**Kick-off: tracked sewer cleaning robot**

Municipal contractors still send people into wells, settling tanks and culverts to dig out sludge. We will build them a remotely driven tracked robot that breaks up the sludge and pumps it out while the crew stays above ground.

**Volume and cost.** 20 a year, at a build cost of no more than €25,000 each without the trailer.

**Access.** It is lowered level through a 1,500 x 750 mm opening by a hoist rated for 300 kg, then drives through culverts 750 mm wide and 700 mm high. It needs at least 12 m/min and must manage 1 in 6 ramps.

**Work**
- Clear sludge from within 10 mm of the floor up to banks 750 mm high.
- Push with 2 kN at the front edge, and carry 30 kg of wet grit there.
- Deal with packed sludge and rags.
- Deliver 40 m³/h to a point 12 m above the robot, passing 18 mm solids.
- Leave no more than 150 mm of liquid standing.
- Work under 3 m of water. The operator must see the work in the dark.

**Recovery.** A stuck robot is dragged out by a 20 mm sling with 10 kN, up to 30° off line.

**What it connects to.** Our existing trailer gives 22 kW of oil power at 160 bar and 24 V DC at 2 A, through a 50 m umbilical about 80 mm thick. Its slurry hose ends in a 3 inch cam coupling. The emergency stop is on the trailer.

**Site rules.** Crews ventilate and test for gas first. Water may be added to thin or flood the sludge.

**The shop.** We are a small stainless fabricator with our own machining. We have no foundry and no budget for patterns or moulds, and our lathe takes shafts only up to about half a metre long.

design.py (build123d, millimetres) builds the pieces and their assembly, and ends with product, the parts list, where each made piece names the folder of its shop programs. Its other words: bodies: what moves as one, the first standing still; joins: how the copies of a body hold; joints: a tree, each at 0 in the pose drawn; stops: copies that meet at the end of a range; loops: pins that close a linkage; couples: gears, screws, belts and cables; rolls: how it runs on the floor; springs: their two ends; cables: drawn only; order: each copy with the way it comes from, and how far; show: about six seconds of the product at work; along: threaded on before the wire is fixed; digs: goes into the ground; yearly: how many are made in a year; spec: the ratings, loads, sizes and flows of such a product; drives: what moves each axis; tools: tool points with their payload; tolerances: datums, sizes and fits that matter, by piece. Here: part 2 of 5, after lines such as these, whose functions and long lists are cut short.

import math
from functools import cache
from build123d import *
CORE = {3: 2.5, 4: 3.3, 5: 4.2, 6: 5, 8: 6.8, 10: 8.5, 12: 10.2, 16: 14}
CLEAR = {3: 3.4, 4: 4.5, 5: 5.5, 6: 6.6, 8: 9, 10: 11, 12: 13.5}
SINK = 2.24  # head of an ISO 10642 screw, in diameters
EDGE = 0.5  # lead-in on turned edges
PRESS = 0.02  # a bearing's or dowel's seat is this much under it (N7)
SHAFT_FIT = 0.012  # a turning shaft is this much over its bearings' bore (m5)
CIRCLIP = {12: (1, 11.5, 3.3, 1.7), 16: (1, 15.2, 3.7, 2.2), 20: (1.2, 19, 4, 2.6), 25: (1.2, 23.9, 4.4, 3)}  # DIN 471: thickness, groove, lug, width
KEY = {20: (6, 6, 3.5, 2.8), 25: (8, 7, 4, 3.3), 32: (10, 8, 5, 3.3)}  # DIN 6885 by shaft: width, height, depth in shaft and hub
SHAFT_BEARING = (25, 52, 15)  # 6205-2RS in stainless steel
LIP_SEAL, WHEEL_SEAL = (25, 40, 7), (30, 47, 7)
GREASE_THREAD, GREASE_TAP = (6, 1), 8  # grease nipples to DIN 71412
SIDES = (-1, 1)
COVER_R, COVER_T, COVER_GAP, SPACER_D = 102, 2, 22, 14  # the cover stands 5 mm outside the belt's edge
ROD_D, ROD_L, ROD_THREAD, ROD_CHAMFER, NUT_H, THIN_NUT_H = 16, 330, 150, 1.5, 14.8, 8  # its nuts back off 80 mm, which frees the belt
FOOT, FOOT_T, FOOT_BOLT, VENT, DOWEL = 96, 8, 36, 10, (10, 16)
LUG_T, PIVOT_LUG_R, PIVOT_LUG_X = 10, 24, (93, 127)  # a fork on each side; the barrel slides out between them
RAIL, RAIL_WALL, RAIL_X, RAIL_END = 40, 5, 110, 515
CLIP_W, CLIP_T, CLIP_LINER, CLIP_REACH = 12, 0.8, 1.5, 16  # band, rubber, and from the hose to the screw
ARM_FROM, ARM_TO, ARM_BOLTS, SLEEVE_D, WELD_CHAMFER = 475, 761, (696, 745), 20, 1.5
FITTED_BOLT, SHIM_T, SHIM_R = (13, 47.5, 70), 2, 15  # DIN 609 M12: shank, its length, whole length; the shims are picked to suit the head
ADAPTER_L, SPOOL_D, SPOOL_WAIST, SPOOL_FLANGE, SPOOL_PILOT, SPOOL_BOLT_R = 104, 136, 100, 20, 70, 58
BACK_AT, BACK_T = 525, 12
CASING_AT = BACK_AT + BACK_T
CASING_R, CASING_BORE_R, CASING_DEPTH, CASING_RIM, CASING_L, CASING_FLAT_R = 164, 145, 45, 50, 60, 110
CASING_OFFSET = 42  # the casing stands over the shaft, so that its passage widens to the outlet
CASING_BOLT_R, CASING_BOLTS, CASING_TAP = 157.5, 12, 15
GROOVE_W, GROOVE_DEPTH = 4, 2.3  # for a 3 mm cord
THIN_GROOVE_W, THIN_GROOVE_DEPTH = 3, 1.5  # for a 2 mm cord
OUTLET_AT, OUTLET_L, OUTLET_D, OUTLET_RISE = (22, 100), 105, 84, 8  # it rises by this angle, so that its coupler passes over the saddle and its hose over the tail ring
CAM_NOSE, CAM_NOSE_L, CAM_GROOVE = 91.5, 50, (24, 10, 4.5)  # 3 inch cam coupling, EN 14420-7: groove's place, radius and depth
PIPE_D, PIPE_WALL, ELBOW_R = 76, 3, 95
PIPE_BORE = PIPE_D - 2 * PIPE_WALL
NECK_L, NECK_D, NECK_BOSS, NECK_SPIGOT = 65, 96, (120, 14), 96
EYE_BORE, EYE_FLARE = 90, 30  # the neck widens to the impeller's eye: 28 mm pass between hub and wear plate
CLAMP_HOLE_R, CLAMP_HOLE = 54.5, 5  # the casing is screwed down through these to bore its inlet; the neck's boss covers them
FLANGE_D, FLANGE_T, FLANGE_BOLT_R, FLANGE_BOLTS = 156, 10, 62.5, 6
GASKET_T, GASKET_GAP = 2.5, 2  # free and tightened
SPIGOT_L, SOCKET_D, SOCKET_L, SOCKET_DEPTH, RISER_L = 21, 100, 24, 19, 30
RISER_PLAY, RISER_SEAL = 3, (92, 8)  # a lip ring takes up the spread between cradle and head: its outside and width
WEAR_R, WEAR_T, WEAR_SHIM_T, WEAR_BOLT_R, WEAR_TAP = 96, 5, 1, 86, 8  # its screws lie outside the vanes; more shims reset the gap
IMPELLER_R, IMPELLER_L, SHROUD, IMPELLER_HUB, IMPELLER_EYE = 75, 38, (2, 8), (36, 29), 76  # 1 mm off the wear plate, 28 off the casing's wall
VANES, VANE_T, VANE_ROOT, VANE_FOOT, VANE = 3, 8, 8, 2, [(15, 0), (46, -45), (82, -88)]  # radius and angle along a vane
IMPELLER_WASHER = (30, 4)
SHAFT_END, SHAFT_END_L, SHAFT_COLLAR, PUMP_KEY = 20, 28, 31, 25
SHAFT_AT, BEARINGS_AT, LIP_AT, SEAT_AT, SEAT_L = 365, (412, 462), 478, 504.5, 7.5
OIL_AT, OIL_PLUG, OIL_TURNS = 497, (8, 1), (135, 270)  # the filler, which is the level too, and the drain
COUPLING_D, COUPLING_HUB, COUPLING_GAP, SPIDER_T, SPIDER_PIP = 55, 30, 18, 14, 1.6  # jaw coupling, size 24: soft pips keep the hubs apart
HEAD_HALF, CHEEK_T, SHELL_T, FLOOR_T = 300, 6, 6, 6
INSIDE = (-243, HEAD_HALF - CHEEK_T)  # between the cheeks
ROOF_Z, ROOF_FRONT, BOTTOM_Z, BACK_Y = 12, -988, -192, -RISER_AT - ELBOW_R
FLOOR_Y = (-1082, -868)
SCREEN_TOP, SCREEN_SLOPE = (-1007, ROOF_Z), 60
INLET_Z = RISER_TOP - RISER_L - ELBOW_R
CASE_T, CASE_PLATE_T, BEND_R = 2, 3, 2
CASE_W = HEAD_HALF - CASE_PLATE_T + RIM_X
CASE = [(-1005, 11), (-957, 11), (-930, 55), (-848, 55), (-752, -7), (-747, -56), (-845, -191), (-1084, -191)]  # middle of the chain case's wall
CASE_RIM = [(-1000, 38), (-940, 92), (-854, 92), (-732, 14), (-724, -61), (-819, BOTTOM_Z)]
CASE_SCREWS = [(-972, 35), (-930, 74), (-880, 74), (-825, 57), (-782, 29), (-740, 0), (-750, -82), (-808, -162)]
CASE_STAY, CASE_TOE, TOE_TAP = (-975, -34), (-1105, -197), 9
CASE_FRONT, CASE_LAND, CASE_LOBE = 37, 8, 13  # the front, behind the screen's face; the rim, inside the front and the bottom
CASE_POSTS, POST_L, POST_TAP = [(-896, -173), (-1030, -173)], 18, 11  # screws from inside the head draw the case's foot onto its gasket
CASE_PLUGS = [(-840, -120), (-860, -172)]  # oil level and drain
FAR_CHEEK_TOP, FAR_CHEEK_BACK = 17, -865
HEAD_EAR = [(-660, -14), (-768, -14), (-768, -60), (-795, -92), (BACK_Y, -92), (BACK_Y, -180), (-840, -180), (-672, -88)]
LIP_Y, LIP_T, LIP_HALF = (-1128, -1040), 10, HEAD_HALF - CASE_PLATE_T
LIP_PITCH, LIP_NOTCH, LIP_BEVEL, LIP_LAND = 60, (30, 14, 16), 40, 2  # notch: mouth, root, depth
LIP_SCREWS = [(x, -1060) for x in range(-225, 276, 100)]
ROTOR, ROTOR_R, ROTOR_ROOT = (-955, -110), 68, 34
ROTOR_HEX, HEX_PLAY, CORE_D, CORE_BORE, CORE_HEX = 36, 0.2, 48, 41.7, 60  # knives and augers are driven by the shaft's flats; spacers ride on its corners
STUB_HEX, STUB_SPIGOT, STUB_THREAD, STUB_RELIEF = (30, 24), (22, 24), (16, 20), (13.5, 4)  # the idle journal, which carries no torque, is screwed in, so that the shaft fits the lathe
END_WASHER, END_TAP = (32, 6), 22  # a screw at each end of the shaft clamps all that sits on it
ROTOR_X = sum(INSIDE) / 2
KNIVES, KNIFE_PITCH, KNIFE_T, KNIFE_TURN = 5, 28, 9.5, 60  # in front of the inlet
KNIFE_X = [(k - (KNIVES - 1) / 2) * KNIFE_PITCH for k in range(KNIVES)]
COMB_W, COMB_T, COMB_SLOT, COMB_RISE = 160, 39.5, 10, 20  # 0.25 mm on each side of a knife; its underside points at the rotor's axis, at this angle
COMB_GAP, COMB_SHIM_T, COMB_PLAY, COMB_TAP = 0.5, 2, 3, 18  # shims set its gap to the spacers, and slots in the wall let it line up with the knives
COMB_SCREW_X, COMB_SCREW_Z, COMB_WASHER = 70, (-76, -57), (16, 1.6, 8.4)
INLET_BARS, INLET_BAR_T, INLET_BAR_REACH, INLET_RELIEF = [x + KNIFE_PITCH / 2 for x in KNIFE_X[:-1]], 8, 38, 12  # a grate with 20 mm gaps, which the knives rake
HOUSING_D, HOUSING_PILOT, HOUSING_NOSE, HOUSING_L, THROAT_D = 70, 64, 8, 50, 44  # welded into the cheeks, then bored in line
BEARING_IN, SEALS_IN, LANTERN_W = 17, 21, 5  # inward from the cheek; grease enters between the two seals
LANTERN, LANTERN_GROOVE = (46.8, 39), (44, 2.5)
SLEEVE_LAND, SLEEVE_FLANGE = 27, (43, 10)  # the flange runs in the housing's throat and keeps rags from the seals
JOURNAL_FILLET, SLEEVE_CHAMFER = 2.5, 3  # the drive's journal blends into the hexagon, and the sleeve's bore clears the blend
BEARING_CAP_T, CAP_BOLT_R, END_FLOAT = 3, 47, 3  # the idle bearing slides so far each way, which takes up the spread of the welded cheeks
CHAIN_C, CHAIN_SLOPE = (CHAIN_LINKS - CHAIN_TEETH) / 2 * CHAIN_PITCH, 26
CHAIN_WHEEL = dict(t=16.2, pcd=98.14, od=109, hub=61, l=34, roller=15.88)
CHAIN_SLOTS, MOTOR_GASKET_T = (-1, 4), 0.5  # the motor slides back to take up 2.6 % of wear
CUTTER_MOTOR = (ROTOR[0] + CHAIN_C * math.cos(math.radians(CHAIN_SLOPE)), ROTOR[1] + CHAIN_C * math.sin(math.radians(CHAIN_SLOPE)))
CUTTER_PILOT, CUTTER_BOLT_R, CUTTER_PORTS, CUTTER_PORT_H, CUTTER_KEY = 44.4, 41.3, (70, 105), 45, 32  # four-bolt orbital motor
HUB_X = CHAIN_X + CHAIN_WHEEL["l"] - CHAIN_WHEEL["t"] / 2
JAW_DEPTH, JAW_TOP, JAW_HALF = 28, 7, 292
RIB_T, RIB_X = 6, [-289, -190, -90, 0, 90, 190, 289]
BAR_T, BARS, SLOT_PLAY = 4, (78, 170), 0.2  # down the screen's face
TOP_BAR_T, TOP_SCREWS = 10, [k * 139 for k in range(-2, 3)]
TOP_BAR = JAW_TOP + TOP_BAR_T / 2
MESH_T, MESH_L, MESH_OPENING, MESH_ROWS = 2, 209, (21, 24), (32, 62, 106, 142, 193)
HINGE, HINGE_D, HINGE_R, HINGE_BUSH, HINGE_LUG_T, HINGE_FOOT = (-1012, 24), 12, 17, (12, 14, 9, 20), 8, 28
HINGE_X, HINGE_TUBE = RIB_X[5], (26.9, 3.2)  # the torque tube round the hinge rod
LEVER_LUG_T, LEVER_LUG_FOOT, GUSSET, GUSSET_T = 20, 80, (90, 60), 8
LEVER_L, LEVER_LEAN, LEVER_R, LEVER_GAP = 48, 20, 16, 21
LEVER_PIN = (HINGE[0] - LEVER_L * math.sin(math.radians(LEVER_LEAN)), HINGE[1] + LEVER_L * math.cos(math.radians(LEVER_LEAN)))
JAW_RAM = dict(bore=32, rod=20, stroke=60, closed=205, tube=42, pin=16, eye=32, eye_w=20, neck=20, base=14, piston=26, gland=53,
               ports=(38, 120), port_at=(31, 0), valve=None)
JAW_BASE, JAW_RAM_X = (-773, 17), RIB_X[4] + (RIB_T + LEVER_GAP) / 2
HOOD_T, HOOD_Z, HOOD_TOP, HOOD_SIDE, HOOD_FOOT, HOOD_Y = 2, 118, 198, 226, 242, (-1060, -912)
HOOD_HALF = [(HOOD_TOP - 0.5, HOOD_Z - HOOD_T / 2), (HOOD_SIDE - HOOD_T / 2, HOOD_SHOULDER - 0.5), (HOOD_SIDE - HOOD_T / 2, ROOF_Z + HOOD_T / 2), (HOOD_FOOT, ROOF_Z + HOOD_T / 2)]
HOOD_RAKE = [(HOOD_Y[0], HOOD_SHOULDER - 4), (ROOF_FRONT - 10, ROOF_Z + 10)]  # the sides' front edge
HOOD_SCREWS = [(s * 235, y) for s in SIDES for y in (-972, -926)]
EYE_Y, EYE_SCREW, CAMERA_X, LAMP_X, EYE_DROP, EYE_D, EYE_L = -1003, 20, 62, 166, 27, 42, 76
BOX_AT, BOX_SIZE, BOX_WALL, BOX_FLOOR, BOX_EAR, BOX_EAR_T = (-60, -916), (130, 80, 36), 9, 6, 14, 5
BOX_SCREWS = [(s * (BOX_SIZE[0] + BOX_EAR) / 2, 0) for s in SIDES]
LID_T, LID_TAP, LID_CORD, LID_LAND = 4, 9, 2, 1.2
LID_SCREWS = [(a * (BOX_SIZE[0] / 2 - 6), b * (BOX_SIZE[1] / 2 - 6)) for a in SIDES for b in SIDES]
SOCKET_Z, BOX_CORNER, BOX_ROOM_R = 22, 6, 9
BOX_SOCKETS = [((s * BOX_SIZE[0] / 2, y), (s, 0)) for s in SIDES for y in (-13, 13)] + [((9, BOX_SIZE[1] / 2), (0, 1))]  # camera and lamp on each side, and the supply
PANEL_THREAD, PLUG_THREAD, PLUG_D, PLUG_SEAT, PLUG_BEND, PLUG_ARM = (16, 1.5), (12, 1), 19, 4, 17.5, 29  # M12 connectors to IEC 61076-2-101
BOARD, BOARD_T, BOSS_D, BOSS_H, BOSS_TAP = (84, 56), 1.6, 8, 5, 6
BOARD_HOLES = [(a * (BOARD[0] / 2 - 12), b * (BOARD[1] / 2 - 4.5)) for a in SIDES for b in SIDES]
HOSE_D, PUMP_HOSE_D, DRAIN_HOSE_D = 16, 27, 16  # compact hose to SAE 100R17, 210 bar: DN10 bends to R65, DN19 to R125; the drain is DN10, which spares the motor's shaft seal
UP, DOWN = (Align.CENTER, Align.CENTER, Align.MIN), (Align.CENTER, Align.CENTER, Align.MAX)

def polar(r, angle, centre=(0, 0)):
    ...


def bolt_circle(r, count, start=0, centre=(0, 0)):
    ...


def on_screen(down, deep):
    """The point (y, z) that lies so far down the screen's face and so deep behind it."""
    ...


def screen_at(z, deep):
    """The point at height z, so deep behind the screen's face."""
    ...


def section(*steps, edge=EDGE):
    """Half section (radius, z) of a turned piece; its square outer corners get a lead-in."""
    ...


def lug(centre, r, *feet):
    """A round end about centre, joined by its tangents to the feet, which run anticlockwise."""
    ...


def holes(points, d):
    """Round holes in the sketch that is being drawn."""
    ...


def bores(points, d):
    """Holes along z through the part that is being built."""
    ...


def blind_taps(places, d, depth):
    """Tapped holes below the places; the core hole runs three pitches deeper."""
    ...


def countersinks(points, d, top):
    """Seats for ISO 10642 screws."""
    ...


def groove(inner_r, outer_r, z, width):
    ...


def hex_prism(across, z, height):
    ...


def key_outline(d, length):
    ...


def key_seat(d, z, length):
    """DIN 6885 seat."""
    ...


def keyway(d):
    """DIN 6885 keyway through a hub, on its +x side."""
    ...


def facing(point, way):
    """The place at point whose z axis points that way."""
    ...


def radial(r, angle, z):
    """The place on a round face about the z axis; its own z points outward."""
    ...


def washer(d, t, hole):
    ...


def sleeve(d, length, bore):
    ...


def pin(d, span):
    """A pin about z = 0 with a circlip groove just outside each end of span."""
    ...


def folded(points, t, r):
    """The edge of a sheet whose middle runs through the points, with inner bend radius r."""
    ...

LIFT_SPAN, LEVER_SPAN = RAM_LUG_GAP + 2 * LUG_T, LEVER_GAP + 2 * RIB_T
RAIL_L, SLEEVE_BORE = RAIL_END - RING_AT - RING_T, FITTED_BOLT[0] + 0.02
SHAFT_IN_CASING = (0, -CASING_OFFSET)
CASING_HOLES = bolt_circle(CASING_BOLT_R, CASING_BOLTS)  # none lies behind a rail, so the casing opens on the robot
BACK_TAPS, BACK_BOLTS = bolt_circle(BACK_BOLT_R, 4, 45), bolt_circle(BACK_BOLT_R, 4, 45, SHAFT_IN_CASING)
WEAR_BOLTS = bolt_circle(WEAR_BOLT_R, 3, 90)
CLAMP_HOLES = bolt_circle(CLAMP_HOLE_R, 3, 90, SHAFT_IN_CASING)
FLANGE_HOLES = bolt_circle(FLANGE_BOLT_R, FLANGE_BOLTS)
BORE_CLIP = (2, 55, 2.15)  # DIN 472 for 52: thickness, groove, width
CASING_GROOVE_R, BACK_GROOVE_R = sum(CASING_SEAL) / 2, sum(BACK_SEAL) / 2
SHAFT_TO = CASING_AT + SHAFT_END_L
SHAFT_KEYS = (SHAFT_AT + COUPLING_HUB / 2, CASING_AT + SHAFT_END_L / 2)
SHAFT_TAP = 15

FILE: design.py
def make_pump_shaft(stock=0):
    """stock: what is left on a side for grinding the seats of bearings and seals."""
    end, r, collar = SHAFT_END / 2, (SHAFT_BEARING[0] + SHAFT_FIT) / 2 + stock, SHAFT_COLLAR / 2
    step, first = SHAFT_AT + COUPLING_HUB, BEARINGS_AT[0] + SHAFT_BEARING[2]
    with BuildPart() as p:
        revolve(section((0, SHAFT_AT), (end, SHAFT_AT), (end, step), (r, step), (r, first), (collar, first), (collar, BEARINGS_AT[1]), (r, BEARINGS_AT[1]),
                        (r, CASING_AT), (end, CASING_AT), (end, SHAFT_TO), (0, SHAFT_TO)), Axis.Z)
        groove(CIRCLIP[25][1] / 2, r + 1, BEARINGS_AT[0] - 1.3, 1.3)
        for z in SHAFT_KEYS:
            key_seat(SHAFT_END, z, PUMP_KEY)
        blind_taps([(0, 0, SHAFT_TO)], 8, SHAFT_TAP)
    return p.part


def make_back_plate():
    with BuildPart() as p:
        with BuildSketch():
            Circle(CASING_R)
            holes([SHAFT_IN_CASING], SPOOL_PILOT)
            holes([OUTLET_AT], PIPE_BORE)
            holes(CASING_HOLES, CLEAR[6])
        extrude(amount=BACK_T)
        groove(CASING_GROOVE_R - GROOVE_W / 2, CASING_GROOVE_R + GROOVE_W / 2, BACK_T - GROOVE_DEPTH, GROOVE_DEPTH)
        countersinks(BACK_BOLTS, 8, BACK_T)
    return p.part


def casing_blank():
    """The casing as turned."""
    with BuildPart() as p:
        revolve(section((0, CASING_DEPTH), (CASING_BORE_R, CASING_DEPTH), (CASING_BORE_R, 0), (CASING_R, 0), (CASING_R, CASING_RIM), (CASING_FLAT_R, CASING_L), (0, CASING_L)), Axis.Z)
        fillet([e for e in p.edges().filter_by(GeomType.CIRCLE) if abs(e.arc_center.Z - CASING_RIM) < 0.01], 6)
    return p.part


def make_pump_casing():
    with BuildPart() as p:
        add(casing_blank())
        bores([SHAFT_IN_CASING], NECK_SPIGOT)
        bores(CLAMP_HOLES, CLAMP_HOLE)
        blind_taps([facing((x, y, 0), (0, 0, -1)) for x, y in CASING_HOLES], 6, CASING_TAP)
        blind_taps([facing((x, y - CASING_OFFSET, CASING_DEPTH), (0, 0, -1)) for x, y in WEAR_BOLTS], 5, WEAR_TAP)
    return p.part


def make_wear_plate():
    """Hardened to 50 HRC, like the impeller."""
    with BuildPart() as p:
        add(washer(2 * WEAR_R, WEAR_T, EYE_BORE))
        countersinks(WEAR_BOLTS, 5, WEAR_T)
    return p.part


def make_wear_shim():
    with BuildPart() as p:
        add(washer(2 * WEAR_R, WEAR_SHIM_T, EYE_BORE))
        bores(WEAR_BOLTS, CLEAR[5])
    return p.part


def vanes():
    """The hub with its backward-curved vanes, for an impeller that turns anticlockwise seen from its inlet."""
    with BuildSketch() as vane:
        SlotArc(Edge.make_three_point_arc(*[polar(r, a) for r, a in VANE]), VANE_T)
    with BuildSketch() as star:
        Circle(IMPELLER_HUB[0] / 2)
        with PolarLocations(0, VANES):
            add(vane.sketch)
        fillet([v for v in star.vertices() if abs(math.hypot(v.X, v.Y) - IMPELLER_HUB[0] / 2) < 0.01 and abs(v.Y) > 0.01], VANE_ROOT)
    return star.sketch


def impeller_blank(stock=0):
    """The disc as turned, with its hub and eye. stock: what is left on a side for grinding the bore."""
    bore, hub, eye = (SHAFT_END + 0.03) / 2 - stock, IMPELLER_HUB[0] / 2, IMPELLER_EYE / 2
    with BuildPart() as p:
        revolve(section((bore, 0), (hub, 0), (hub, SHROUD[0]), (IMPELLER_R, SHROUD[0]), (IMPELLER_R, IMPELLER_L), (eye, IMPELLER_L), (eye, IMPELLER_HUB[1]), (bore, IMPELLER_HUB[1]), edge=0), Axis.Z)
        chamfer([e for e in p.edges().filter_by(GeomType.CIRCLE) if e.radius < hub - 1], EDGE + stock)
        fillet([e for e in p.edges().filter_by(GeomType.CIRCLE) if hub - 1 < e.radius < eye + 1 and 1 < e.arc_center.Z < IMPELLER_L - 1], VANE_FOOT / 2)
    return p.part


def make_impeller():
    with BuildPart() as passages:
        with BuildSketch(Plane.XY.offset(SHROUD[1])):
            Circle(IMPELLER_R + 2 * VANE_FOOT)
            add(vanes(), mode=Mode.SUBTRACT)
        extrude(amount=IMPELLER_L)
        fillet([e for e in passages.edges().group_by(Axis.Z)[0] if math.hypot(*tuple(e @ 0.5)[:2]) < IMPELLER_R], VANE_FOOT)
    with BuildPart() as p:
        add(impeller_blank())
        add(passages.part, mode=Mode.SUBTRACT)
        keyway(SHAFT_END)
    return p.part


def make_impeller_washer():
    return washer(*IMPELLER_WASHER, CLEAR[8])


def outlet_blank():
    """The outlet as turned, before its foot is mitred."""
    bore, pipe, nose, foot = PIPE_BORE / 2, OUTLET_D / 2, CAM_NOSE / 2, -math.ceil(OUTLET_D / 2 * math.tan(math.radians(OUTLET_RISE)))
    root, (back, r, depth) = OUTLET_L - CAM_NOSE_L, CAM_GROOVE
    with BuildPart() as p:
        revolve(section((bore, foot), (pipe, foot), (pipe, root - 6), (nose, root), (nose, OUTLET_L - 4), (nose - 3, OUTLET_L), (bore, OUTLET_L)), Axis.Z)
        with Locations((0, 0, OUTLET_L - back)):
            Torus(nose - depth + r, r, mode=Mode.SUBTRACT)
    return p.part


def make_outlet():
    with BuildPart() as p:
        add(outlet_blank())
        split(bisect_by=Plane.XY.rotated((OUTLET_RISE, 0, 0)))
    return p.part


def make_neck():
    bore, spigot, boss, r = PIPE_BORE / 2, NECK_SPIGOT / 2 - 0.05, NECK_BOSS[0] / 2, NECK_D / 2
    wall = CASING_L - CASING_DEPTH
    with BuildPart() as p:
        revolve(section((EYE_BORE / 2, -wall), (spigot, -wall), (spigot, 0), (boss, 0), (boss, NECK_BOSS[1]), (r, NECK_BOSS[1] + 10), (r, NECK_L), (bore, NECK_L), (bore, EYE_FLARE - wall)), Axis.Z)
    return p.part


def flange_ring(t):
    with BuildPart() as p:
        add(washer(FLANGE_D, t, PIPE_BORE))
        bores(FLANGE_HOLES, CLEAR[8])
    return p.part


def make_suction_flange():
    return flange_ring(FLANGE_T)


def make_flange_gasket():
    return flange_ring(GASKET_T)


def make_riser_spigot():
    with BuildPart() as p:
        revolve(section((PIPE_BORE / 2, 0), (PIPE_D / 2 - 1.5, 0), (PIPE_D / 2, 3), (PIPE_D / 2, SPIGOT_L), (PIPE_BORE / 2, SPIGOT_L)), Axis.Z)
    return p.part


RISER_GROOVE = SOCKET_L - 3 - RISER_SEAL[1]


def make_riser_socket():
    floor, bore = SOCKET_L - SOCKET_DEPTH, PIPE_D / 2 + RISER_PLAY
    with BuildPart() as p:
        revolve(section((PIPE_BORE / 2, 0), (bore + 1, 0), (SOCKET_D / 2, floor + 3), (SOCKET_D / 2, SOCKET_L), (bore, SOCKET_L), (bore, floor), (PIPE_BORE / 2, floor)), Axis.Z)
        groove(bore - 1, RISER_SEAL[0] / 2, RISER_GROOVE, RISER_SEAL[1])
    return p.part


# ================================================================ head
CAP_BOLTS, CAP_TAPS = bolt_circle(CAP_BOLT_R, 4, 45), bolt_circle(CAP_BOLT_R, 4, 45, ROTOR)
CUTTER_BOLTS = bolt_circle(CUTTER_BOLT_R, 4, 45, CUTTER_MOTOR)
HEAD_BOLTS = [(-at, -RAIL) for at in ARM_BOLTS]
HEAD_EAR_X = RAIL_X + RAIL / 2 + SHIM_T
COMB_SCREWS = [(s * COMB_SCREW_X, z) for s in SIDES for z in COMB_SCREW_Z]
COMB_BACK, COMB_EDGE, COMB_ROOT = BACK_Y - SHELL_T - COMB_SHIM_T - ROTOR[0], CORE_D / 2 + COMB_GAP, ROTOR_R + COMB_GAP  # from the rotor's axis
COMB_TAPS = [tuple((Rot(-COMB_RISE, 0, 0) * Pos(x, COMB_BACK, z - ROTOR[1])).position) for x, z in COMB_SCREWS]
SHELL = [(BACK_Y - SHELL_T / 2, BOTTOM_Z + FLOOR_T), (BACK_Y - SHELL_T / 2, ROOF_Z - SHELL_T / 2), (ROOF_FRONT, ROOF_Z - SHELL_T / 2)]
SHELL_BEND_R = 12
ROOF_TAPS = HOOD_SCREWS + [(BOX_AT[0] + x, BOX_AT[1] + y) for x, y in BOX_SCREWS]
CASE_FRONT_FROM, CASE_FRONT_TO = screen_at(CASE[-1][1] + CASE_T / 2, CASE_FRONT + CASE_T), screen_at(CASE[0][1] - CASE_T / 2, CASE_FRONT)
CASE_FRONT_L = math.floor((CASE_FRONT_TO[1] - CASE_FRONT_FROM[1] - CASE_T / 2) / math.sin(math.radians(SCREEN_SLOPE)) * 10) / 10


def make_head_shell():
    """Back wall and roof in one; z runs across the head."""
    with BuildPart() as p:
        extrude(Pos(0, 0, INSIDE[0]) * folded(SHELL, SHELL_T, SHELL_BEND_R), INSIDE[1] - INSIDE[0], dir=(0, 0, 1))
        with Locations(facing((BACK_Y, INLET_Z, 0), (1, 0, 0))):
            Cylinder(PIPE_BORE / 2, SHELL_T, align=DOWN, mode=Mode.SUBTRACT)
        with Locations(*[facing((y, ROOF_Z, x), (0, 1, 0)) for x, y in ROOF_TAPS]):
            Cylinder(5 / 2, SHELL_T, align=DOWN, mode=Mode.SUBTRACT)
        with BuildSketch(Plane.YZ.offset(BACK_Y)):
            with Locations(*[(z, x) for x, z in COMB_SCREWS]):
                SlotCenterToCenter(2 * COMB_PLAY, CLEAR[8], rotation=90)
        extrude(amount=-SHELL_T, mode=Mode.SUBTRACT)
    return p.part


def make_head_floor():
    with BuildPart() as p:
        with BuildSketch():
            with Locations((ROTOR_X, sum(FLOOR_Y) / 2)):
                Rectangle(INSIDE[1] - INSIDE[0], FLOOR_Y[1] - FLOOR_Y[0])
            holes(LIP_SCREWS, 6)
        extrude(amount=FLOOR_T)
    return p.part


def cheek_outline():
    under_roof = ROOF_Z - SHELL_T
    with BuildSketch() as outline:
        Polygon(*CASE_RIM, screen_at(BOTTOM_Z, CASE_FRONT), screen_at(under_roof, CASE_FRONT), (CASE_RIM[0][0], under_roof), align=None)
        fillet([outline.vertices().sort_by_distance(corner)[0] for corner in CASE_RIM], 8)
    return outline.sketch


def motor_slots(points, d):
    """Slots along the chain's run."""
    with Locations(*[polar(sum(CHAIN_SLOTS) / 2, CHAIN_SLOPE, at) for at in points]):
        SlotCenterToCenter(CHAIN_SLOTS[1] - CHAIN_SLOTS[0], d, rotation=CHAIN_SLOPE, mode=Mode.SUBTRACT)


def make_drive_cheek():
    with BuildPart() as p:
        with BuildSketch():
            add(cheek_outline())
            holes([ROTOR], HOUSING_PILOT + 0.3)
            motor_slots([CUTTER_MOTOR], CUTTER_PILOT + 0.6)
            motor_slots(CUTTER_BOLTS, CLEAR[10] - 0.5)
            holes(CASE_SCREWS, 5)
            holes([CASE_STAY], 6)
            holes(CASE_POSTS, CLEAR[6])
            holes(CASE_PLUGS, OIL_PLUG[0])
        extrude(amount=CHEEK_T)
    return p.part


def make_plain_cheek():
    with BuildPart() as p:
        with BuildSketch() as outline:
            Polygon(screen_at(FAR_CHEEK_TOP, 0), screen_at(BOTTOM_Z, 0), (FAR_CHEEK_BACK, BOTTOM_Z), (FAR_CHEEK_BACK, FAR_CHEEK_TOP), align=None)
            fillet(outline.vertices().group_by(Axis.X)[-1], 12)
            fillet([v for v in outline.vertices() if v.X < SCREEN_TOP[0] + 10], 2)
            holes([ROTOR], HOUSING_PILOT + 0.3)
            holes(CAP_TAPS, 6)
        extrude(amount=CHEEK_T)
    return p.part


def make_head_ear():
    with BuildPart() as p:
        with BuildSketch() as outline:
            Polygon(*HEAD_EAR, align=None)
            fillet([v for v in outline.vertices() if v.X > BACK_Y + 1], 14)
            holes(HEAD_BOLTS, SLEEVE_BORE)
        extrude(amount=LUG_T)
    return p.part


def make_ear_shim():
    (back, z), (front, _) = HEAD_BOLTS
    with BuildPart() as p:
        with BuildSketch():
            with Locations(((back + front) / 2, z)):
                SlotCenterToCenter(back - front, 2 * SHIM_R)
            holes(HEAD_BOLTS, CLEAR[12])
        extrude(amount=SHIM_T)
    return p.part


def comb_face(reach, z):
    """The point (y, z) of the comb's upright face that lies so far behind the rotor's axis."""
    return (reach + z * math.sin(math.radians(COMB_RISE))) / math.cos(math.radians(COMB_RISE)), z


def make_comb():
    """The counter-blade: the knives shear rags against its ground underside, z = 0, and its fingers strip the spacers. x is the rotor's axis."""
    front = polar(COMB_EDGE, COMB_RISE)[0]
    with BuildPart() as p:
        with BuildSketch(Plane.YZ):
            Polygon(comb_face(front, 0), comb_face(COMB_BACK, 0), comb_face(COMB_BACK, COMB_T), comb_face(front, COMB_T), align=None)
        extrude(amount=COMB_W / 2, both=True)
        with Locations(*[(x, 0, 0) for x in KNIFE_X]):
            Box(COMB_SLOT, 2 * COMB_ROOT, COMB_T, align=UP, mode=Mode.SUBTRACT)
        blind_taps([facing(at, (0, *polar(1, -COMB_RISE))) for at in COMB_TAPS], 8, COMB_TAP)
    return p.part


def make_comb_shim():
    """y is the height in the cradle."""
    low, high = (ROTOR[1] + (Rot(COMB_RISE, 0, 0) * Pos(0, *comb_face(COMB_BACK, z))).position.Z for z in (0, COMB_T))
    with BuildPart() as p:
        with BuildSketch():
            with Locations((0, (low + high) / 2)):
                Rectangle(COMB_W, round(high - low))
            holes(COMB_SCREWS, CLEAR[8])
        extrude(amount=COMB_SHIM_T)
    return p.part


def make_inlet_bar():
    """It stands on the floor across the inlet, and ends under the comb; the slurry spreads behind it."""
    wall, floor = BACK_Y - SHELL_T, BOTTOM_Z + FLOOR_T
    front = wall - INLET_BAR_REACH
    top = [(y, ROTOR[1] + (y - ROTOR[0]) * math.tan(math.radians(COMB_RISE)) - 5) for y in (wall, front)]
    with BuildPart() as p:
        with BuildSketch():
            Polygon((front, floor), (wall, floor), *top, align=None)
            with Locations((wall, INLET_Z)):
                RectangleRounded(2 * INLET_RELIEF, PIPE_BORE, 8, mode=Mode.SUBTRACT)
        extrude(amount=INLET_BAR_T)
    return p.part


def lip_outline():
    (front, back), (mouth, root, depth) = LIP_Y, LIP_NOTCH
    with BuildSketch() as outline:
        with Locations((0, (front + back) / 2)):
            Rectangle(2 * LIP_HALF, back - front)
        with Locations(*[((k + 0.5) * LIP_PITCH, front) for k in range(-5, 5)]):
            Polygon((-mouth / 2, 0), (mouth / 2, 0), (root / 2, depth), (-root / 2, depth), align=None, mode=Mode.SUBTRACT)
        fillet([v for v in outline.vertices() if abs(v.Y - front - depth) < 0.01], 4)
    return outline.sketch


def make_lip():
    front, run = LIP_Y[0], (LIP_T - LIP_LAND) / math.tan(math.radians(LIP_BEVEL))
    with BuildPart() as p:
        extrude(lip_outline(), LIP_T)
        with BuildSketch(Plane.YZ):  # the teeth's bevel
            Polygon((front, LIP_LAND), (front + run, LIP_T), (front, LIP_T), align=None)
        extrude(amount=LIP_HALF, both=True, mode=Mode.SUBTRACT)
        bores(LIP_SCREWS, CLEAR[6])
        with Locations(*LIP_SCREWS):
            Cone(SINK * 6 / 2, CLEAR[6] / 2, (SINK * 6 - CLEAR[6]) / 2, align=UP, mode=Mode.SUBTRACT)
        blind_taps([facing((-LIP_HALF, CASE_TOE[0], LIP_T / 2), (-1, 0, 0))], 4, TOE_TAP)
    return p.part


def make_case_wall():
    with BuildPart() as p:
        extrude(folded(CASE, CASE_T, BEND_R), CASE_W, dir=(0, 0, 1))
    return p.part


def make_case_front():
    with BuildPart() as p:
        Box(CASE_FRONT_L, CASE_W, CASE_T, align=Align.MIN)
    return p.part


def case_outline(*front, grow=0.0):
    """The outside of the chain case's wall, closed by the points of its front."""
    with BuildSketch() as outline:
        Polygon(*CASE[1:-1], *front, align=None)
        fillet([outline.vertices().sort_by_distance(corner)[0] for corner in CASE[1:-1]], BEND_R + CASE_T / 2)
        offset(amount=CASE_T / 2 + grow)
    return outline.sketch


def make_case_plate():
    low, toe = CASE[-1][1], BOTTOM_Z - LIP_T - 1
    with BuildPart() as p:
        with BuildSketch():
            add(case_outline((LIP_Y[1], low), (LIP_Y[1] - 10, toe), screen_at(toe, CASE_T), screen_at(CASE[0][1], CASE_T)))
            holes([CASE_STAY], CLEAR[6])
            holes([CASE_TOE], CLEAR[4])
        extrude(amount=CASE_PLATE_T)
    return p.part


def case_ring(t):
    """The rim and its gasket run right round the case."""
    inside = CASE_POSTS + [CASE_STAY]
    with BuildSketch() as window:
        add(case_outline(screen_at(CASE[-1][1], CASE_FRONT + CASE_T / 2), screen_at(CASE[0][1], CASE_FRONT + CASE_T / 2), grow=-CASE_T))
        for at, slope in ((screen_at(BOTTOM_Z, CASE_FRONT), SCREEN_SLOPE), ((ROTOR[0], BOTTOM_Z), 0)):
            with Locations(at):
                Rectangle(600, 2 * CASE_LAND, rotation=slope, mode=Mode.SUBTRACT)
        holes(inside, 2 * CASE_LOBE)
    with BuildPart() as p:
        with BuildSketch():
            add(cheek_outline())
            add(window.sketch, mode=Mode.SUBTRACT)
            holes(CASE_SCREWS, CLEAR[5])
            holes(inside, CLEAR[6])
        extrude(amount=t)
    return p.part


def make_case_rim():
    return case_ring(CASE_PLATE_T)


def make_case_gasket():
    return case_ring(GASKET_T)


def make_case_post():
    with BuildPart() as p:
        revolve(section((0, 0), (SPACER_D / 2, 0), (SPACER_D / 2, POST_L), (0, POST_L)), Axis.Z)
        blind_taps([facing((0, 0, 0), (0, 0, -1))], 6, POST_TAP)
    return p.part


def make_case_stay():
    return sleeve(SPACER_D, CASE_W, CLEAR[6])


SEALS_END, GREASE_IN = SEALS_IN + 2 * WHEEL_SEAL[2] + LANTERN_W, SEALS_IN + WHEEL_SEAL[2] + LANTERN_W / 2
SLEEVE_L = SLEEVE_LAND + SLEEVE_FLANGE[1]
SLEEVE_GROOVE = -SLEEVE_LAND - (SLEEVE_FLANGE[1] - SLEEVE_CHAMFER + THIN_GROOVE_W) / 2


def housing_blank(end_float, stock=0):
    """A housing as turned; z = 0 is the cheek's inner face, and z points out of the head. Where the bearing has no float, a circlip holds it.

    stock: what is left on a side for boring in line.
    """
    r, pilot, throat, seat, seal = HOUSING_D / 2, HOUSING_PILOT / 2, THROAT_D / 2, (SHAFT_BEARING[1] + PRESS) / 2 - stock, WHEEL_SEAL[1] / 2 - stock
    shoulder, lead = -BEARING_IN - end_float, EDGE + stock
    with BuildPart() as p:
        revolve(section((throat, -HOUSING_L), (r - HOUSING_NOSE, -HOUSING_L), (r, HOUSING_NOSE - HOUSING_L), (r, 0), (pilot, 0), (pilot, CHEEK_T), (seat + lead, CHEEK_T), (seat, CHEEK_T - lead),
                        (seat, shoulder), (seal + lead, shoulder), (seal, shoulder - lead), (seal, -SEALS_END), (throat + 0.3, -SEALS_END), (throat, -SEALS_END - 0.3)), Axis.Z)
        if not end_float:
            groove(seat - 1, BORE_CLIP[1] / 2, SHAFT_BEARING[2] - BEARING_IN, BORE_CLIP[2])
    return p.part


def housing(end_float):
    with BuildPart() as p:
        add(housing_blank(end_float))
        with Locations(radial(HOUSING_D / 2, 0, -GREASE_IN)):
            Cylinder(GREASE_THREAD[0] / 2, GREASE_TAP, align=DOWN, mode=Mode.SUBTRACT)
            Cylinder(CORE[GREASE_THREAD[0]] / 2, HOUSING_D / 2, align=DOWN, mode=Mode.SUBTRACT)
    return p.part


def make_rotor_housing():
    return housing(0)


def make_idle_housing():
    return housing(END_FLOAT)


def make_lantern_ring():
    """It parts the two seals of a housing, and leads the grease in between them."""
    (d, bore), (root, wide) = LANTERN, LANTERN_GROOVE
    with BuildPart() as p:
        add(sleeve(d, LANTERN_W, bore))
        groove(root / 2, d, (LANTERN_W - wide) / 2, wide)
        with Locations(radial(0, 0, LANTERN_W / 2)):
            Hole(wide / 2)
    return p.part

def make_seal_sleeve(stock=0):
    """Hardened to 50 HRC; z = 0 bears on the inner ring. stock: what is left on a side for grinding the seals' land and the bore."""
    bore, land, flange = (SHAFT_BEARING[0] + PRESS) / 2 - stock, WHEEL_SEAL[0] / 2 + stock, SLEEVE_FLANGE[0] / 2
    mouth = SLEEVE_CHAMFER + stock
    with BuildPart() as p:
        revolve(section((bore, mouth - SLEEVE_L), (bore + mouth, -SLEEVE_L), (flange, -SLEEVE_L), (flange, -SLEEVE_LAND), (land, -SLEEVE_LAND), (land, 0), (bore, 0)), Axis.Z)
        fillet(p.edges().sort_by_distance((0, land, -SLEEVE_LAND))[0], EDGE)
        groove(bore - 1, SHAFT_BEARING[0] / 2 + THIN_GROOVE_DEPTH, SLEEVE_GROOVE, THIN_GROOVE_W)
    return p.part


def cap_disc(t, hole=0):
    with BuildPart() as p:
        with BuildSketch():
            Circle(CAP_BOLT_R + 9)
            holes(CAP_BOLTS, CLEAR[6])
            if hole:
                holes([(0, 0)], hole)
        extrude(amount=t)
    return p.part


def make_bearing_cap():
    return cap_disc(BEARING_CAP_T)


def make_cap_gasket():
    return cap_disc(GASKET_T, HOUSING_PILOT + 1)


BEARING_X = [x + s * (SHAFT_BEARING[2] - BEARING_IN) for s, x in zip(SIDES, INSIDE)]  # the outer faces
CORE_X = [x - s * (BEARING_IN + SLEEVE_L) for s, x in zip(SIDES, INSIDE)]
STACK_X = (HUB_X - CHAIN_WHEEL["l"], BEARING_X[1])  # where the end washers bear
ROTOR_ENDS, HEX_ENDS = (STACK_X[0] + 1, STACK_X[1] - 2), (CORE_X[0], CORE_X[1] - 2 - STUB_HEX[1])
KNIVES_HALF, SPACER_L, CHAIN_SPACER_L = KNIFE_X[-1] + KNIFE_T / 2, KNIFE_PITCH - KNIFE_T, BEARING_X[0] - HUB_X
CORE_L = [abs(x) - KNIVES_HALF for x in CORE_X]
CUTTER_SHOULDER, ROTOR_KEY = INSIDE[0] - HUB_X, ROTOR_ENDS[0] + CUTTER_KEY / 2
CUTTER_KEY_Z, CUTTER_END = CUTTER_SHOULDER + CHAIN_WHEEL["l"] / 2, CUTTER_SHOULDER + CHAIN_WHEEL["l"] + 2


STUB_L = ROTOR_ENDS[1] - HEX_ENDS[1]
STUB_TIP = -STUB_SPIGOT[1] - STUB_RELIEF[1] - STUB_THREAD[1]
STUB_SOCKET, STUB_TAP = STUB_SPIGOT[1] + 1, 3 - STUB_TIP


def make_rotor_shaft(stock=0):
    """Hexagon bar with the drive's journal in one piece; z runs across the head. stock: what is left on a side for grinding the journal and its shoulder."""
    r, start, (shoulder, end), run_out = SHAFT_BEARING[0] / 2 + stock, ROTOR_ENDS[0], HEX_ENDS, KEY[SHAFT_BEARING[0]][0]
    socket = (STUB_SPIGOT[0] + PRESS) / 2
    with BuildPart() as p:
        revolve(section((0, start), (r, start), (r, end), (0, end)), Axis.Z)
        add(hex_prism(ROTOR_HEX, shoulder - stock, end - shoulder + stock))
        fillet(p.edges().filter_by(GeomType.CIRCLE).sort_by_distance((0, r, shoulder))[0], JOURNAL_FILLET - stock)
        key_seat(SHAFT_BEARING[0], ROTOR_KEY - run_out / 2, CUTTER_KEY + run_out)
        blind_taps([facing((0, 0, start), (0, 0, -1))], 8, END_TAP)
        revolve(section((0, end - STUB_SOCKET), (socket, end - STUB_SOCKET), (socket, end - EDGE), (socket + EDGE, end), (0, end), edge=0), Axis.Z, mode=Mode.SUBTRACT)
        blind_taps([(0, 0, end)], STUB_THREAD[0], STUB_TAP)
    return p.part


def make_idle_stub(stock=0):
    """z = 0 bears on the shaft's end. stock: what is left on a side for grinding journal and spigot."""
    r, spigot, screw, step = SHAFT_BEARING[0] / 2 + stock, STUB_SPIGOT[0] / 2 + stock, STUB_THREAD[0] / 2, -STUB_SPIGOT[1]
    with BuildPart() as p:
        revolve(section((0, STUB_TIP), (screw - ROD_CHAMFER, STUB_TIP), (screw, STUB_TIP + ROD_CHAMFER), (screw, step), (spigot, step), (spigot, 1), (r, 1), (r, STUB_L), (0, STUB_L)), Axis.Z)
        add(hex_prism(STUB_HEX[0], 0, STUB_HEX[1]))
        groove(STUB_RELIEF[0] / 2, screw + 1, step - STUB_RELIEF[1], STUB_RELIEF[1])
        blind_taps([(0, 0, STUB_L)], 8, END_TAP)
    return p.part


def make_end_washer():
    with BuildPart() as p:
        add(washer(*END_WASHER, CLEAR[8]))
        countersinks([(0, 0)], 8, END_WASHER[1])
    return p.part


def make_chain_spacer():
    return sleeve(SHAFT_COLLAR, CHAIN_SPACER_L, SHAFT_BEARING[0] + 0.1)


def make_knife_spacer():
    return sleeve(CORE_D, SPACER_L, CORE_BORE)


def core_blank(length, bore, stock=0):
    """An auger's core as turned; z = 0 bears on the knives. stock: what is left on each end, to be faced when the flight is welded on."""
    r, step = CORE_D / 2, length - CORE_HEX
    with BuildPart() as p:
        revolve(section((CORE_BORE / 2, -stock), (r, -stock), (r, length + stock), (bore / 2, length + stock), (bore / 2, step), (CORE_BORE / 2, step), edge=0), Axis.Z)
    return p.part


def auger_core(length):
    with BuildPart() as p:
        add(core_blank(length, ROTOR_HEX))
        add(hex_prism(ROTOR_HEX + HEX_PLAY / 2, length - CORE_HEX, CORE_HEX), mode=Mode.SUBTRACT)
    return p.part


def make_right_core():
    return auger_core(CORE_L[0])


def make_left_core():
    return auger_core(CORE_L[1])


def make_knife():
    """Three hooked teeth that break lumps against the inlet's bars, rake their gaps and shear rags at the comb. Both faces are ground."""
    with BuildPart() as p:
        with BuildSketch() as outline:
            with BuildLine():
                for a in (0, 120, 240):
                    ThreePointArc(polar(ROTOR_ROOT, a - 104), polar(ROTOR_R - 14, a - 50), polar(ROTOR_R, a - 5))
                    Line(polar(ROTOR_R, a - 5), polar(ROTOR_R, a))
                    ThreePointArc(polar(ROTOR_R, a), polar(ROTOR_R - 20, a - 5), polar(ROTOR_ROOT, a + 16))
            make_face()
            fillet([v for v in outline.vertices() if math.hypot(v.X, v.Y) < ROTOR_ROOT + 1], 5)
            RegularPolygon((ROTOR_HEX + HEX_PLAY) / 2, 6, major_radius=False, mode=Mode.SUBTRACT)
        extrude(amount=KNIFE_T)
    return p.part


def make_roof_gusset():
    """Under the lever lug, between roof and back wall."""
    (y, z), (along, down), snipe = (BACK_Y - SHELL_T, ROOF_Z - SHELL_T), GUSSET, SHELL_BEND_R + 2
    with BuildPart() as p:
        with BuildSketch():
            Polygon((y, z - snipe), (y - snipe, z), (y - along, z), (y - along, z - 6), (y - 8, z - down), (y, z - down), align=None)
        extrude(amount=GUSSET_T)
    return p.part


def make_ram_bracket():
    notch, heel = (JAW_BASE[0] - 22, JAW_BASE[1] - 20), BOTTOM_Z + 15
    with BuildPart() as p:
        with BuildSketch() as outline:
            add(lug(JAW_BASE, LEVER_R + 1, notch, (BACK_Y, notch[1]), (BACK_Y, heel), (BACK_Y + 12, heel), (JAW_BASE[0] - 7, -RAIL)))
            fillet(outline.vertices().sort_by_distance(notch)[0], 6)
            holes([JAW_BASE], JAW_RAM["pin"])
        extrude(amount=RIB_T)
    return p.part


def roof_lug(t, foot, heel):
    with BuildPart() as p:
        with BuildSketch():
            add(lug(HINGE, HINGE_R - 1, (ROOF_FRONT - 4, ROOF_Z), (ROOF_FRONT + foot, ROOF_Z), (ROOF_FRONT + foot, ROOF_Z + heel)))
            holes([HINGE], HINGE_BUSH[1])
        extrude(amount=t)
    return p.part


def make_hinge_lug():
    return roof_lug(HINGE_LUG_T, HINGE_FOOT, 10)


def make_lever_lug():
    """It holds the hinge rod right under the cylinder."""
    return roof_lug(LEVER_LUG_T, LEVER_LUG_FOOT, 3)


# ================================================================ screen jaw
HINGE_OFF = RIB_T / 2 + 0.5 + (HINGE_BUSH[1] - HINGE_BUSH[0]) / 2  # from a rib's middle to its lug
HINGE_SPAN = 2 * (HINGE_X + HINGE_OFF + HINGE_LUG_T)
EARED_RIBS = (-HINGE_X, RIB_X[4], HINGE_X)
LONG_TUBE, SHORT_TUBE = (RIB_T / 2 - HINGE_X, RIB_X[4] - RIB_T / 2), (JAW_RAM_X + LEVER_SPAN / 2, HINGE_X - RIB_T / 2)


def rib_blade(top=JAW_TOP):
    Polygon(on_screen(top, 0), screen_at(BOTTOM_Z, 0), screen_at(BOTTOM_Z, JAW_DEPTH), on_screen(top, JAW_DEPTH), align=None)


def rib_slots():
    """The bars are slotted in from behind."""
    with Locations(*[on_screen(down, JAW_DEPTH) for down in BARS]):
        Rectangle(BAR_T + SLOT_PLAY, JAW_DEPTH, rotation=SCREEN_SLOPE, mode=Mode.SUBTRACT)


def rib_ear():
    """With the notch for the top bar."""
    add(lug(HINGE, HINGE_R, on_screen(BARS[0] + 30, 0), on_screen(BARS[0] + 30, 10), on_screen(JAW_TOP, JAW_DEPTH / 2)))
    with Locations(on_screen(TOP_BAR, JAW_DEPTH)):
        Rectangle(TOP_BAR_T + SLOT_PLAY, JAW_DEPTH, rotation=SCREEN_SLOPE, mode=Mode.SUBTRACT)


def rib_lever(foot):
    add(lug(LEVER_PIN, LEVER_R, foot, polar(HINGE_R, LEVER_LEAN, HINGE)))
    holes([LEVER_PIN], JAW_RAM["pin"])


def make_plain_rib():
    with BuildPart() as p:
        with BuildSketch():
            rib_blade(JAW_TOP + TOP_BAR_T)
            rib_slots()
        extrude(amount=RIB_T)
    return p.part


def make_hinge_rib():
    with BuildPart() as p:
        with BuildSketch():
            rib_blade()
            rib_ear()
            rib_slots()
            holes([HINGE], HINGE_D)
        extrude(amount=RIB_T)
    return p.part


def make_lever_rib():
    with BuildPart() as p:
        with BuildSketch():
            rib_blade()
            rib_ear()
            rib_lever(on_screen(30, -18))
            rib_slots()
            holes([HINGE], HINGE_D)
        extrude(amount=RIB_T)
    return p.part


def make_lever_plate():
    end = JAW_TOP + TOP_BAR_T
    with BuildPart() as p:
        with BuildSketch():
            add(lug(HINGE, HINGE_R, on_screen(end, -12), on_screen(end, 0), on_screen(JAW_TOP, 0), on_screen(JAW_TOP, JAW_DEPTH - 4)))
            rib_lever(on_screen(10, -15))
            holes([HINGE], HINGE_D)
        extrude(amount=RIB_T)
    return p.part


def hinge_tube(start, end):
    return washer(HINGE_TUBE[0], end - start, HINGE_TUBE[0] - 2 * HINGE_TUBE[1])


def make_long_tube():
    return hinge_tube(*LONG_TUBE)


def make_short_tube():
    return hinge_tube(*SHORT_TUBE)


def cross_bar(t, ribs):
    """y runs back from the screen's face; the bar is halved with these ribs."""
    with BuildPart() as p:
        with BuildSketch():
            Rectangle(2 * JAW_HALF, JAW_DEPTH, align=(Align.CENTER, Align.MIN))
            with Locations(*[(x, 0) for x in ribs]):
                Rectangle(RIB_T + SLOT_PLAY, JAW_DEPTH, mode=Mode.SUBTRACT)
        extrude(amount=t)
    return p.part


def make_screen_bar():
    return cross_bar(BAR_T, RIB_X)


def make_top_bar():
    """The mesh's top edge is screwed to it."""
    with BuildPart() as p:
        add(cross_bar(TOP_BAR_T, EARED_RIBS))
        with Locations(*[facing((x, 0, TOP_BAR_T / 2), (0, 1, 0)) for x in TOP_SCREWS]):
            Hole(CLEAR[5] / 2)
    return p.part


def make_screen_mesh():
    """y runs down the screen's face. Its openings pass 21 mm, the inlet's bars 20, and the pump 28."""
    with BuildPart() as p:
        with BuildSketch():
            with Locations((0, JAW_TOP)):
                Rectangle(2 * JAW_HALF, MESH_L, align=(Align.CENTER, Align.MIN))
            for left, right in zip(RIB_X, RIB_X[1:]):
                pitch = (right - left - RIB_T) / 3
                with Locations(*[((left + right) / 2 + k * pitch, down) for k in (-1, 0, 1) for down in MESH_ROWS]):
                    Rectangle(*MESH_OPENING, mode=Mode.SUBTRACT)
            holes([(x, TOP_BAR) for x in TOP_SCREWS], CLEAR[5])
        extrude(amount=MESH_T)
    return p.part


def make_hinge_rod():
    return pin(HINGE_D, HINGE_SPAN)


def make_jaw_pin():
    return pin(JAW_RAM["pin"], LEVER_SPAN)


# ================================================================ hood and electronics box
HOOD_LINE = [(-x, z) for x, z in HOOD_HALF[::-1]] + HOOD_HALF
EYE_SCREWS = [(s * x + k * EYE_SCREW, EYE_Y) for x in (CAMERA_X, LAMP_X) for s in SIDES for k in SIDES]


def make_hood():
    (front, back), (top, low) = HOOD_Y, HOOD_RAKE
    with BuildPart() as p:
        extrude(Plane.XZ.offset(-back) * folded(HOOD_LINE, HOOD_T, BEND_R), back - front, dir=(0, -1, 0))
        with BuildSketch(Plane.YZ):
            Polygon(top, (front, 0), (low[0], 0), low, align=None)
        extrude(amount=HOOD_FOOT, both=True, mode=Mode.SUBTRACT)
        bores(EYE_SCREWS + HOOD_SCREWS, CLEAR[5])
    return p.part


def box_room(grow=0):
    with BuildSketch() as room:
        RectangleRounded(BOX_SIZE[0] - 2 * (BOX_WALL - grow), BOX_SIZE[1] - 2 * (BOX_WALL - grow), BOX_ROOM_R + grow)
    return room.sketch


def box_outline():
    with BuildSketch() as outline:
        RectangleRounded(*BOX_SIZE[:2], BOX_CORNER)
    return outline.sketch


def box_base():
    with BuildSketch() as base:
        RectangleRounded(BOX_SIZE[0] + 2 * BOX_EAR, BOX_SIZE[1], BOX_CORNER)
    return base.sketch


def make_board_box():
    with BuildPart() as p:
        extrude(box_outline(), BOX_SIZE[2])
        extrude(box_base(), BOX_EAR_T)
        extrude(Pos(0, 0, BOX_FLOOR + BOSS_H) * box_room(), BOX_SIZE[2], mode=Mode.SUBTRACT)
        with BuildSketch(Plane.XY.offset(BOX_FLOOR)):  # two ledges carry the board
            RectangleRounded(BOX_SIZE[0] - 2 * BOX_WALL, 2 * abs(BOARD_HOLES[0][1]) - BOSS_D, BOX_ROOM_R)
        extrude(amount=BOSS_H, mode=Mode.SUBTRACT)
        with BuildSketch(Plane.XY.offset(BOX_SIZE[2])):  # the lid's O-ring lies inside its screws
            add(box_room(LID_LAND + THIN_GROOVE_W))
            add(box_room(LID_LAND), mode=Mode.SUBTRACT)
        extrude(amount=-THIN_GROOVE_DEPTH, mode=Mode.SUBTRACT)
        bores(BOX_SCREWS, CLEAR[5])
        blind_taps([(x, y, BOX_SIZE[2]) for x, y in LID_SCREWS], 4, LID_TAP)
        blind_taps([(x, y, BOX_FLOOR + BOSS_H) for x, y in BOARD_HOLES], 3, BOSS_TAP)
        with Locations(*[facing((*at, SOCKET_Z), (*way, 0)) for at, way in BOX_SOCKETS]):
            Cylinder(PANEL_THREAD[0] / 2, BOX_WALL + 1, align=DOWN, mode=Mode.SUBTRACT)
    return p.part


def make_box_lid():
    with BuildPart() as p:
        extrude(box_outline(), LID_T)
        bores(LID_SCREWS, CLEAR[4])
    return p.part


def make_head_board():
    with BuildPart() as p:
        with BuildSketch():
            Rectangle(*BOARD)
            holes(BOARD_HOLES, 3.2)
        extrude(amount=BOARD_T)
    return p.part


# ================================================================ bought parts
ACROSS = {3: 5.5, 4: 7, 5: 8, 6: 10, 8: 13, 10: 16, 12: 18, 16: 24}
BUSH_OVER, SEAL_OVER = 0.05, 0.3  # bushes and lip seals are made this much over their bores
BONDED_SEAL = (11, 1, 6.7)  # for M6
SOCKET = {3: 2.5, 4: 3, 5: 4, 6: 5, 8: 6, 10: 8}


def shank(d, length):
    return section((0, -length), (d / 2 - 0.6, -length), (d / 2, 0.6 - length), (d / 2, 0), (0, 0), edge=0)


@cache
def cap_screw(d, length):
    head = {3: 5.5, 4: 7, 5: 8.5, 6: 10, 8: 13, 10: 16}[d]
    with BuildPart() as p:
        Cylinder(head / 2, d, align=UP)
        chamfer(p.edges().group_by(Axis.Z)[-1], 0.1 * d)
        revolve(shank(d, length), Axis.Z)
        add(hex_prism(SOCKET[d], 0.45 * d, d), mode=Mode.SUBTRACT)
    return p.part


@cache
def hex_bolt(d, length):
    with BuildPart() as p:
        add(hex_prism(ACROSS[d], 0, {8: 5.3, 10: 6.4, 12: 7.5, 16: 10}[d]))
        revolve(shank(d, length), Axis.Z)
    return p.part


@cache
def button_screw(d, length):
    head, high, socket = {4: (7.6, 2.2, 2.5), 5: (9.5, 2.75, 3), 6: (10.5, 3.3, 4)}[d]
    with BuildPart() as p:
        with BuildSketch(Plane.XZ):
            with BuildLine():
                Polyline((0.62 * socket, high), (0, high), (0, 0), (head / 2, 0), (head / 2, 0.15 * high))
                RadiusArc((head / 2, 0.15 * high), (0.62 * socket, high), -0.55 * head)
            make_face()
        revolve(axis=Axis.Z)
        revolve(shank(d, length), Axis.Z)
        add(hex_prism(socket, 0.35 * high, high), mode=Mode.SUBTRACT)
    return p.part


@cache
def sunk_screw(d, length):
    with BuildPart() as p:
        Cone(d / 2, SINK * d / 2, (SINK - 1) * d / 2, align=DOWN)
        revolve(shank(d, length), Axis.Z)
        add(hex_prism({5: 3, 6: 4, 8: 5}[d], -0.4 * d, d), mode=Mode.SUBTRACT)
    return p.part


def fitted_bolt():
    d, plain, length = FITTED_BOLT
    with BuildPart() as p:
        add(hex_bolt(12, length))
        Cylinder(d / 2, plain, align=DOWN)
    return p.part


@cache
def set_screw(d, length):
    with BuildPart() as p:
        revolve(shank(d, length), Axis.Z)
        add(hex_prism(d / 2, -0.5 * d, d), mode=Mode.SUBTRACT)
    return p.part


def nut(d, high, collar=0):
    with BuildPart() as p:
        add(hex_prism(ACROSS[d], 0, high))
        if collar:
            Cylinder(0.47 * ACROSS[d], high + collar, align=UP)
        Hole(d / 2)
    return p.part


def bearing_ring(size, outer):
    bore, outside, width = size
    race = bore + 0.32 * (outside - bore)
    a, b = (race / 2 + 0.3, outside / 2) if outer else (bore / 2, race / 2)
    with BuildPart() as p:
        revolve(section((a, 0), (b, 0), (b, width), (a, width), edge=0), Axis.Z)
        chamfer([e for e in p.edges().filter_by(GeomType.CIRCLE) if abs(e.radius - (b if outer else a)) < 0.01], 0.6)
    return p.part


def o_ring(bore, cord):
    with BuildPart() as p:
        Torus((bore + cord) / 2, cord / 2)
    return p.part


def lid_o_ring():
    """As it lies in the box's groove."""
    path = box_room(LID_LAND + THIN_GROOVE_W / 2).wire()
    with BuildPart() as p:
        with BuildSketch(Plane(origin=path @ 0, z_dir=path % 0)):
            Circle(LID_CORD / 2)
        sweep(path=path)
    return p.part


def dowel():
    with BuildPart() as p:
        revolve(section((0, 0), (DOWEL[0] / 2, 0), (DOWEL[0] / 2, DOWEL[1]), (0, DOWEL[1]), edge=1), Axis.Z)
    return p.part


def circlip(d):
    t, root, ear, wide = CIRCLIP[d]
    with BuildPart() as p:
        with BuildSketch():
            with Locations((0, 0.2 * wide)):
                Circle(root / 2 + 0.8 * wide)
            with Locations((0, -0.3 * root)):
                Rectangle(0.55 * d, root, align=(Align.CENTER, Align.MAX))
            Circle(root / 2 + ear, mode=Mode.INTERSECT)
            Circle(root / 2, mode=Mode.SUBTRACT)
            Rectangle(0.18 * d, d, align=(Align.CENTER, Align.MAX), mode=Mode.SUBTRACT)
            holes([polar(root / 2 + ear / 2 + 0.2, 270 + s * 17) for s in SIDES], 0.09 * d)
        extrude(amount=t)
    return p.part


def bore_circlip():
    t, root, _ = BORE_CLIP
    with BuildPart() as p:
        with BuildSketch():
            Circle(root / 2)
            holes([(0, -0.9)], root - 7.6)
            with Locations(*[polar(root / 2 - 3.7, 270 + s * 15) for s in SIDES]):
                Circle(3)
                Circle(1.25, mode=Mode.SUBTRACT)
            Rectangle(7.6, root, align=(Align.CENTER, Align.MAX), mode=Mode.SUBTRACT)
        extrude(amount=t)
    return p.part


def parallel_key(d, length):
    with BuildPart() as p:
        extrude(key_outline(d, length), KEY[d][1])
        chamfer(p.faces().sort_by(Axis.Z)[0].edges() + p.faces().sort_by(Axis.Z)[-1].edges(), 0.3)
    return p.part


def flanged_bush(bore, outside, length, flange):
    wall, r = (outside - bore) / 2, (outside + BUSH_OVER) / 2
    with BuildPart() as p:
        revolve(section((bore / 2, wall - length), (r - 0.2, wall - length), (r, wall + 0.6 - length), (r, 0), (flange / 2, 0), (flange / 2, wall), (bore / 2, wall), edge=0), Axis.Z)
    return p.part


def plain_bush(bore, outside, length):
    with BuildPart() as p:
        revolve(section((bore / 2, 0), ((outside + BUSH_OVER) / 2, 0), ((outside + BUSH_OVER) / 2, length), (bore / 2, length), edge=0.2), Axis.Z)
    return p.part


def lip_seal(size, kind):
    """The sprung lip is open toward +z. Behind it, type AS has a dust lip, and type DC a second sprung lip that faces the other way."""
    r, h, w = size[0] / 2, (size[1] + SEAL_OVER - size[0]) / 2, size[2]
    web = 0.58 if kind == "DC" else 0.28
    ring = [(1, 0.9), (0.93, 1), (0.76, 1), (0.72, 0.95), (0.72, web)]
    front = [(r + a * h, b * w) for a, b in ring] + [(r + a * w, b * w) for a, b in ((0.3, web), (0.36, 0.88), (0.23, 0.95), (0, 0.72))]
    heel, back = (r + 0.205 * w, 0.28 * w), [(r + 0.22 * w, 0), (r + 0.93 * h, 0), (r + h, 0.1 * w)]
    rear = {"A": [heel, *back], "AS": [heel, (r, 0.1 * w), (r, 0.04 * w), *back], "DC": [(r + 0.15 * w, w / 2), *[(a, w - b) for a, b in front[::-1]]]}
    with BuildPart() as p:
        revolve(section(*front, *rear[kind], edge=0), Axis.Z)
    return p.part


def grease_nipple():
    with BuildPart() as p:
        revolve(shank(GREASE_THREAD[0], 5.5), Axis.Z)
        add(hex_prism(7, 0, 3))
        revolve(section((0, 3), (3, 3), (2.45, 4.4), (2.45, 5.8), (3.25, 6.8), (3.25, 7.9), (1.6, 10.5), (0, 10.5), edge=0), Axis.Z)
    return p.part


CLIP_HIGH, CLIP_LEGS = HOSE_D / 2 + CLIP_LINER + CLIP_T, 2 * CLIP_T


def clip_band():
    """A P-clip's band about a hose along y, with its legs screwed down at the origin."""
    with BuildPart() as p:
        with BuildSketch(Plane.XZ):
            with Locations((-CLIP_REACH, CLIP_HIGH)):
                Circle(CLIP_HIGH)
            with Locations((-CLIP_REACH, 0)):
                Rectangle(CLIP_REACH + CLIP_W / 2, CLIP_LEGS, align=Align.MIN)
            holes([(-CLIP_REACH, CLIP_HIGH)], HOSE_D + 2 * CLIP_LINER)
        extrude(amount=CLIP_W / 2, both=True)
        Hole(5.3 / 2)
        fillet(p.edges().filter_by(Axis.Z).group_by(Axis.X)[-1], 0.4 * CLIP_W)
    return p.part


def clip_liner():
    with BuildPart() as p:
        with Locations(facing((-CLIP_REACH, 0, CLIP_HIGH), (0, 1, 0))):
            Cylinder(HOSE_D / 2 + CLIP_LINER, CLIP_W + 2.4)
            Hole(HOSE_D / 2)
    return p.part


def riser_seal():
    """As it sits, with both lips on the spigot."""
    outside, root, lip, w = (RISER_SEAL[0] + SEAL_OVER) / 2, PIPE_D / 2 + RISER_PLAY + 1, PIPE_D / 2 - SEAL_OVER, RISER_SEAL[1]
    half = [(root, w / 2 - 1), (lip, 2), (lip, 1), (root, 0), (outside, 0)]
    with BuildPart() as p:
        revolve(section(*half, *[(r, w - z) for r, z in half[::-1]], edge=0), Axis.Z)
    return p.part


def coupling_jaws(count):
    with BuildSketch() as jaws:
        with PolarLocations(0, count, 22.5):
            Polygon((15, -3), (COUPLING_D / 2, -6.5), (COUPLING_D / 2, 6.5), (15, 3), align=None)
        Circle(COUPLING_D / 2, mode=Mode.INTERSECT)
    return jaws.sketch


def coupling_hub():
    with BuildPart() as p:
        add(washer(COUPLING_D, COUPLING_HUB, SHAFT_END + 0.03))
        keyway(SHAFT_END)
        ports([facing((0, COUPLING_D / 2, COUPLING_HUB / 2), (0, 1, 0))], (6, 1), COUPLING_D / 2)
        extrude(Pos(0, 0, COUPLING_HUB) * coupling_jaws(4), (COUPLING_GAP + SPIDER_T) / 2)
    return p.part
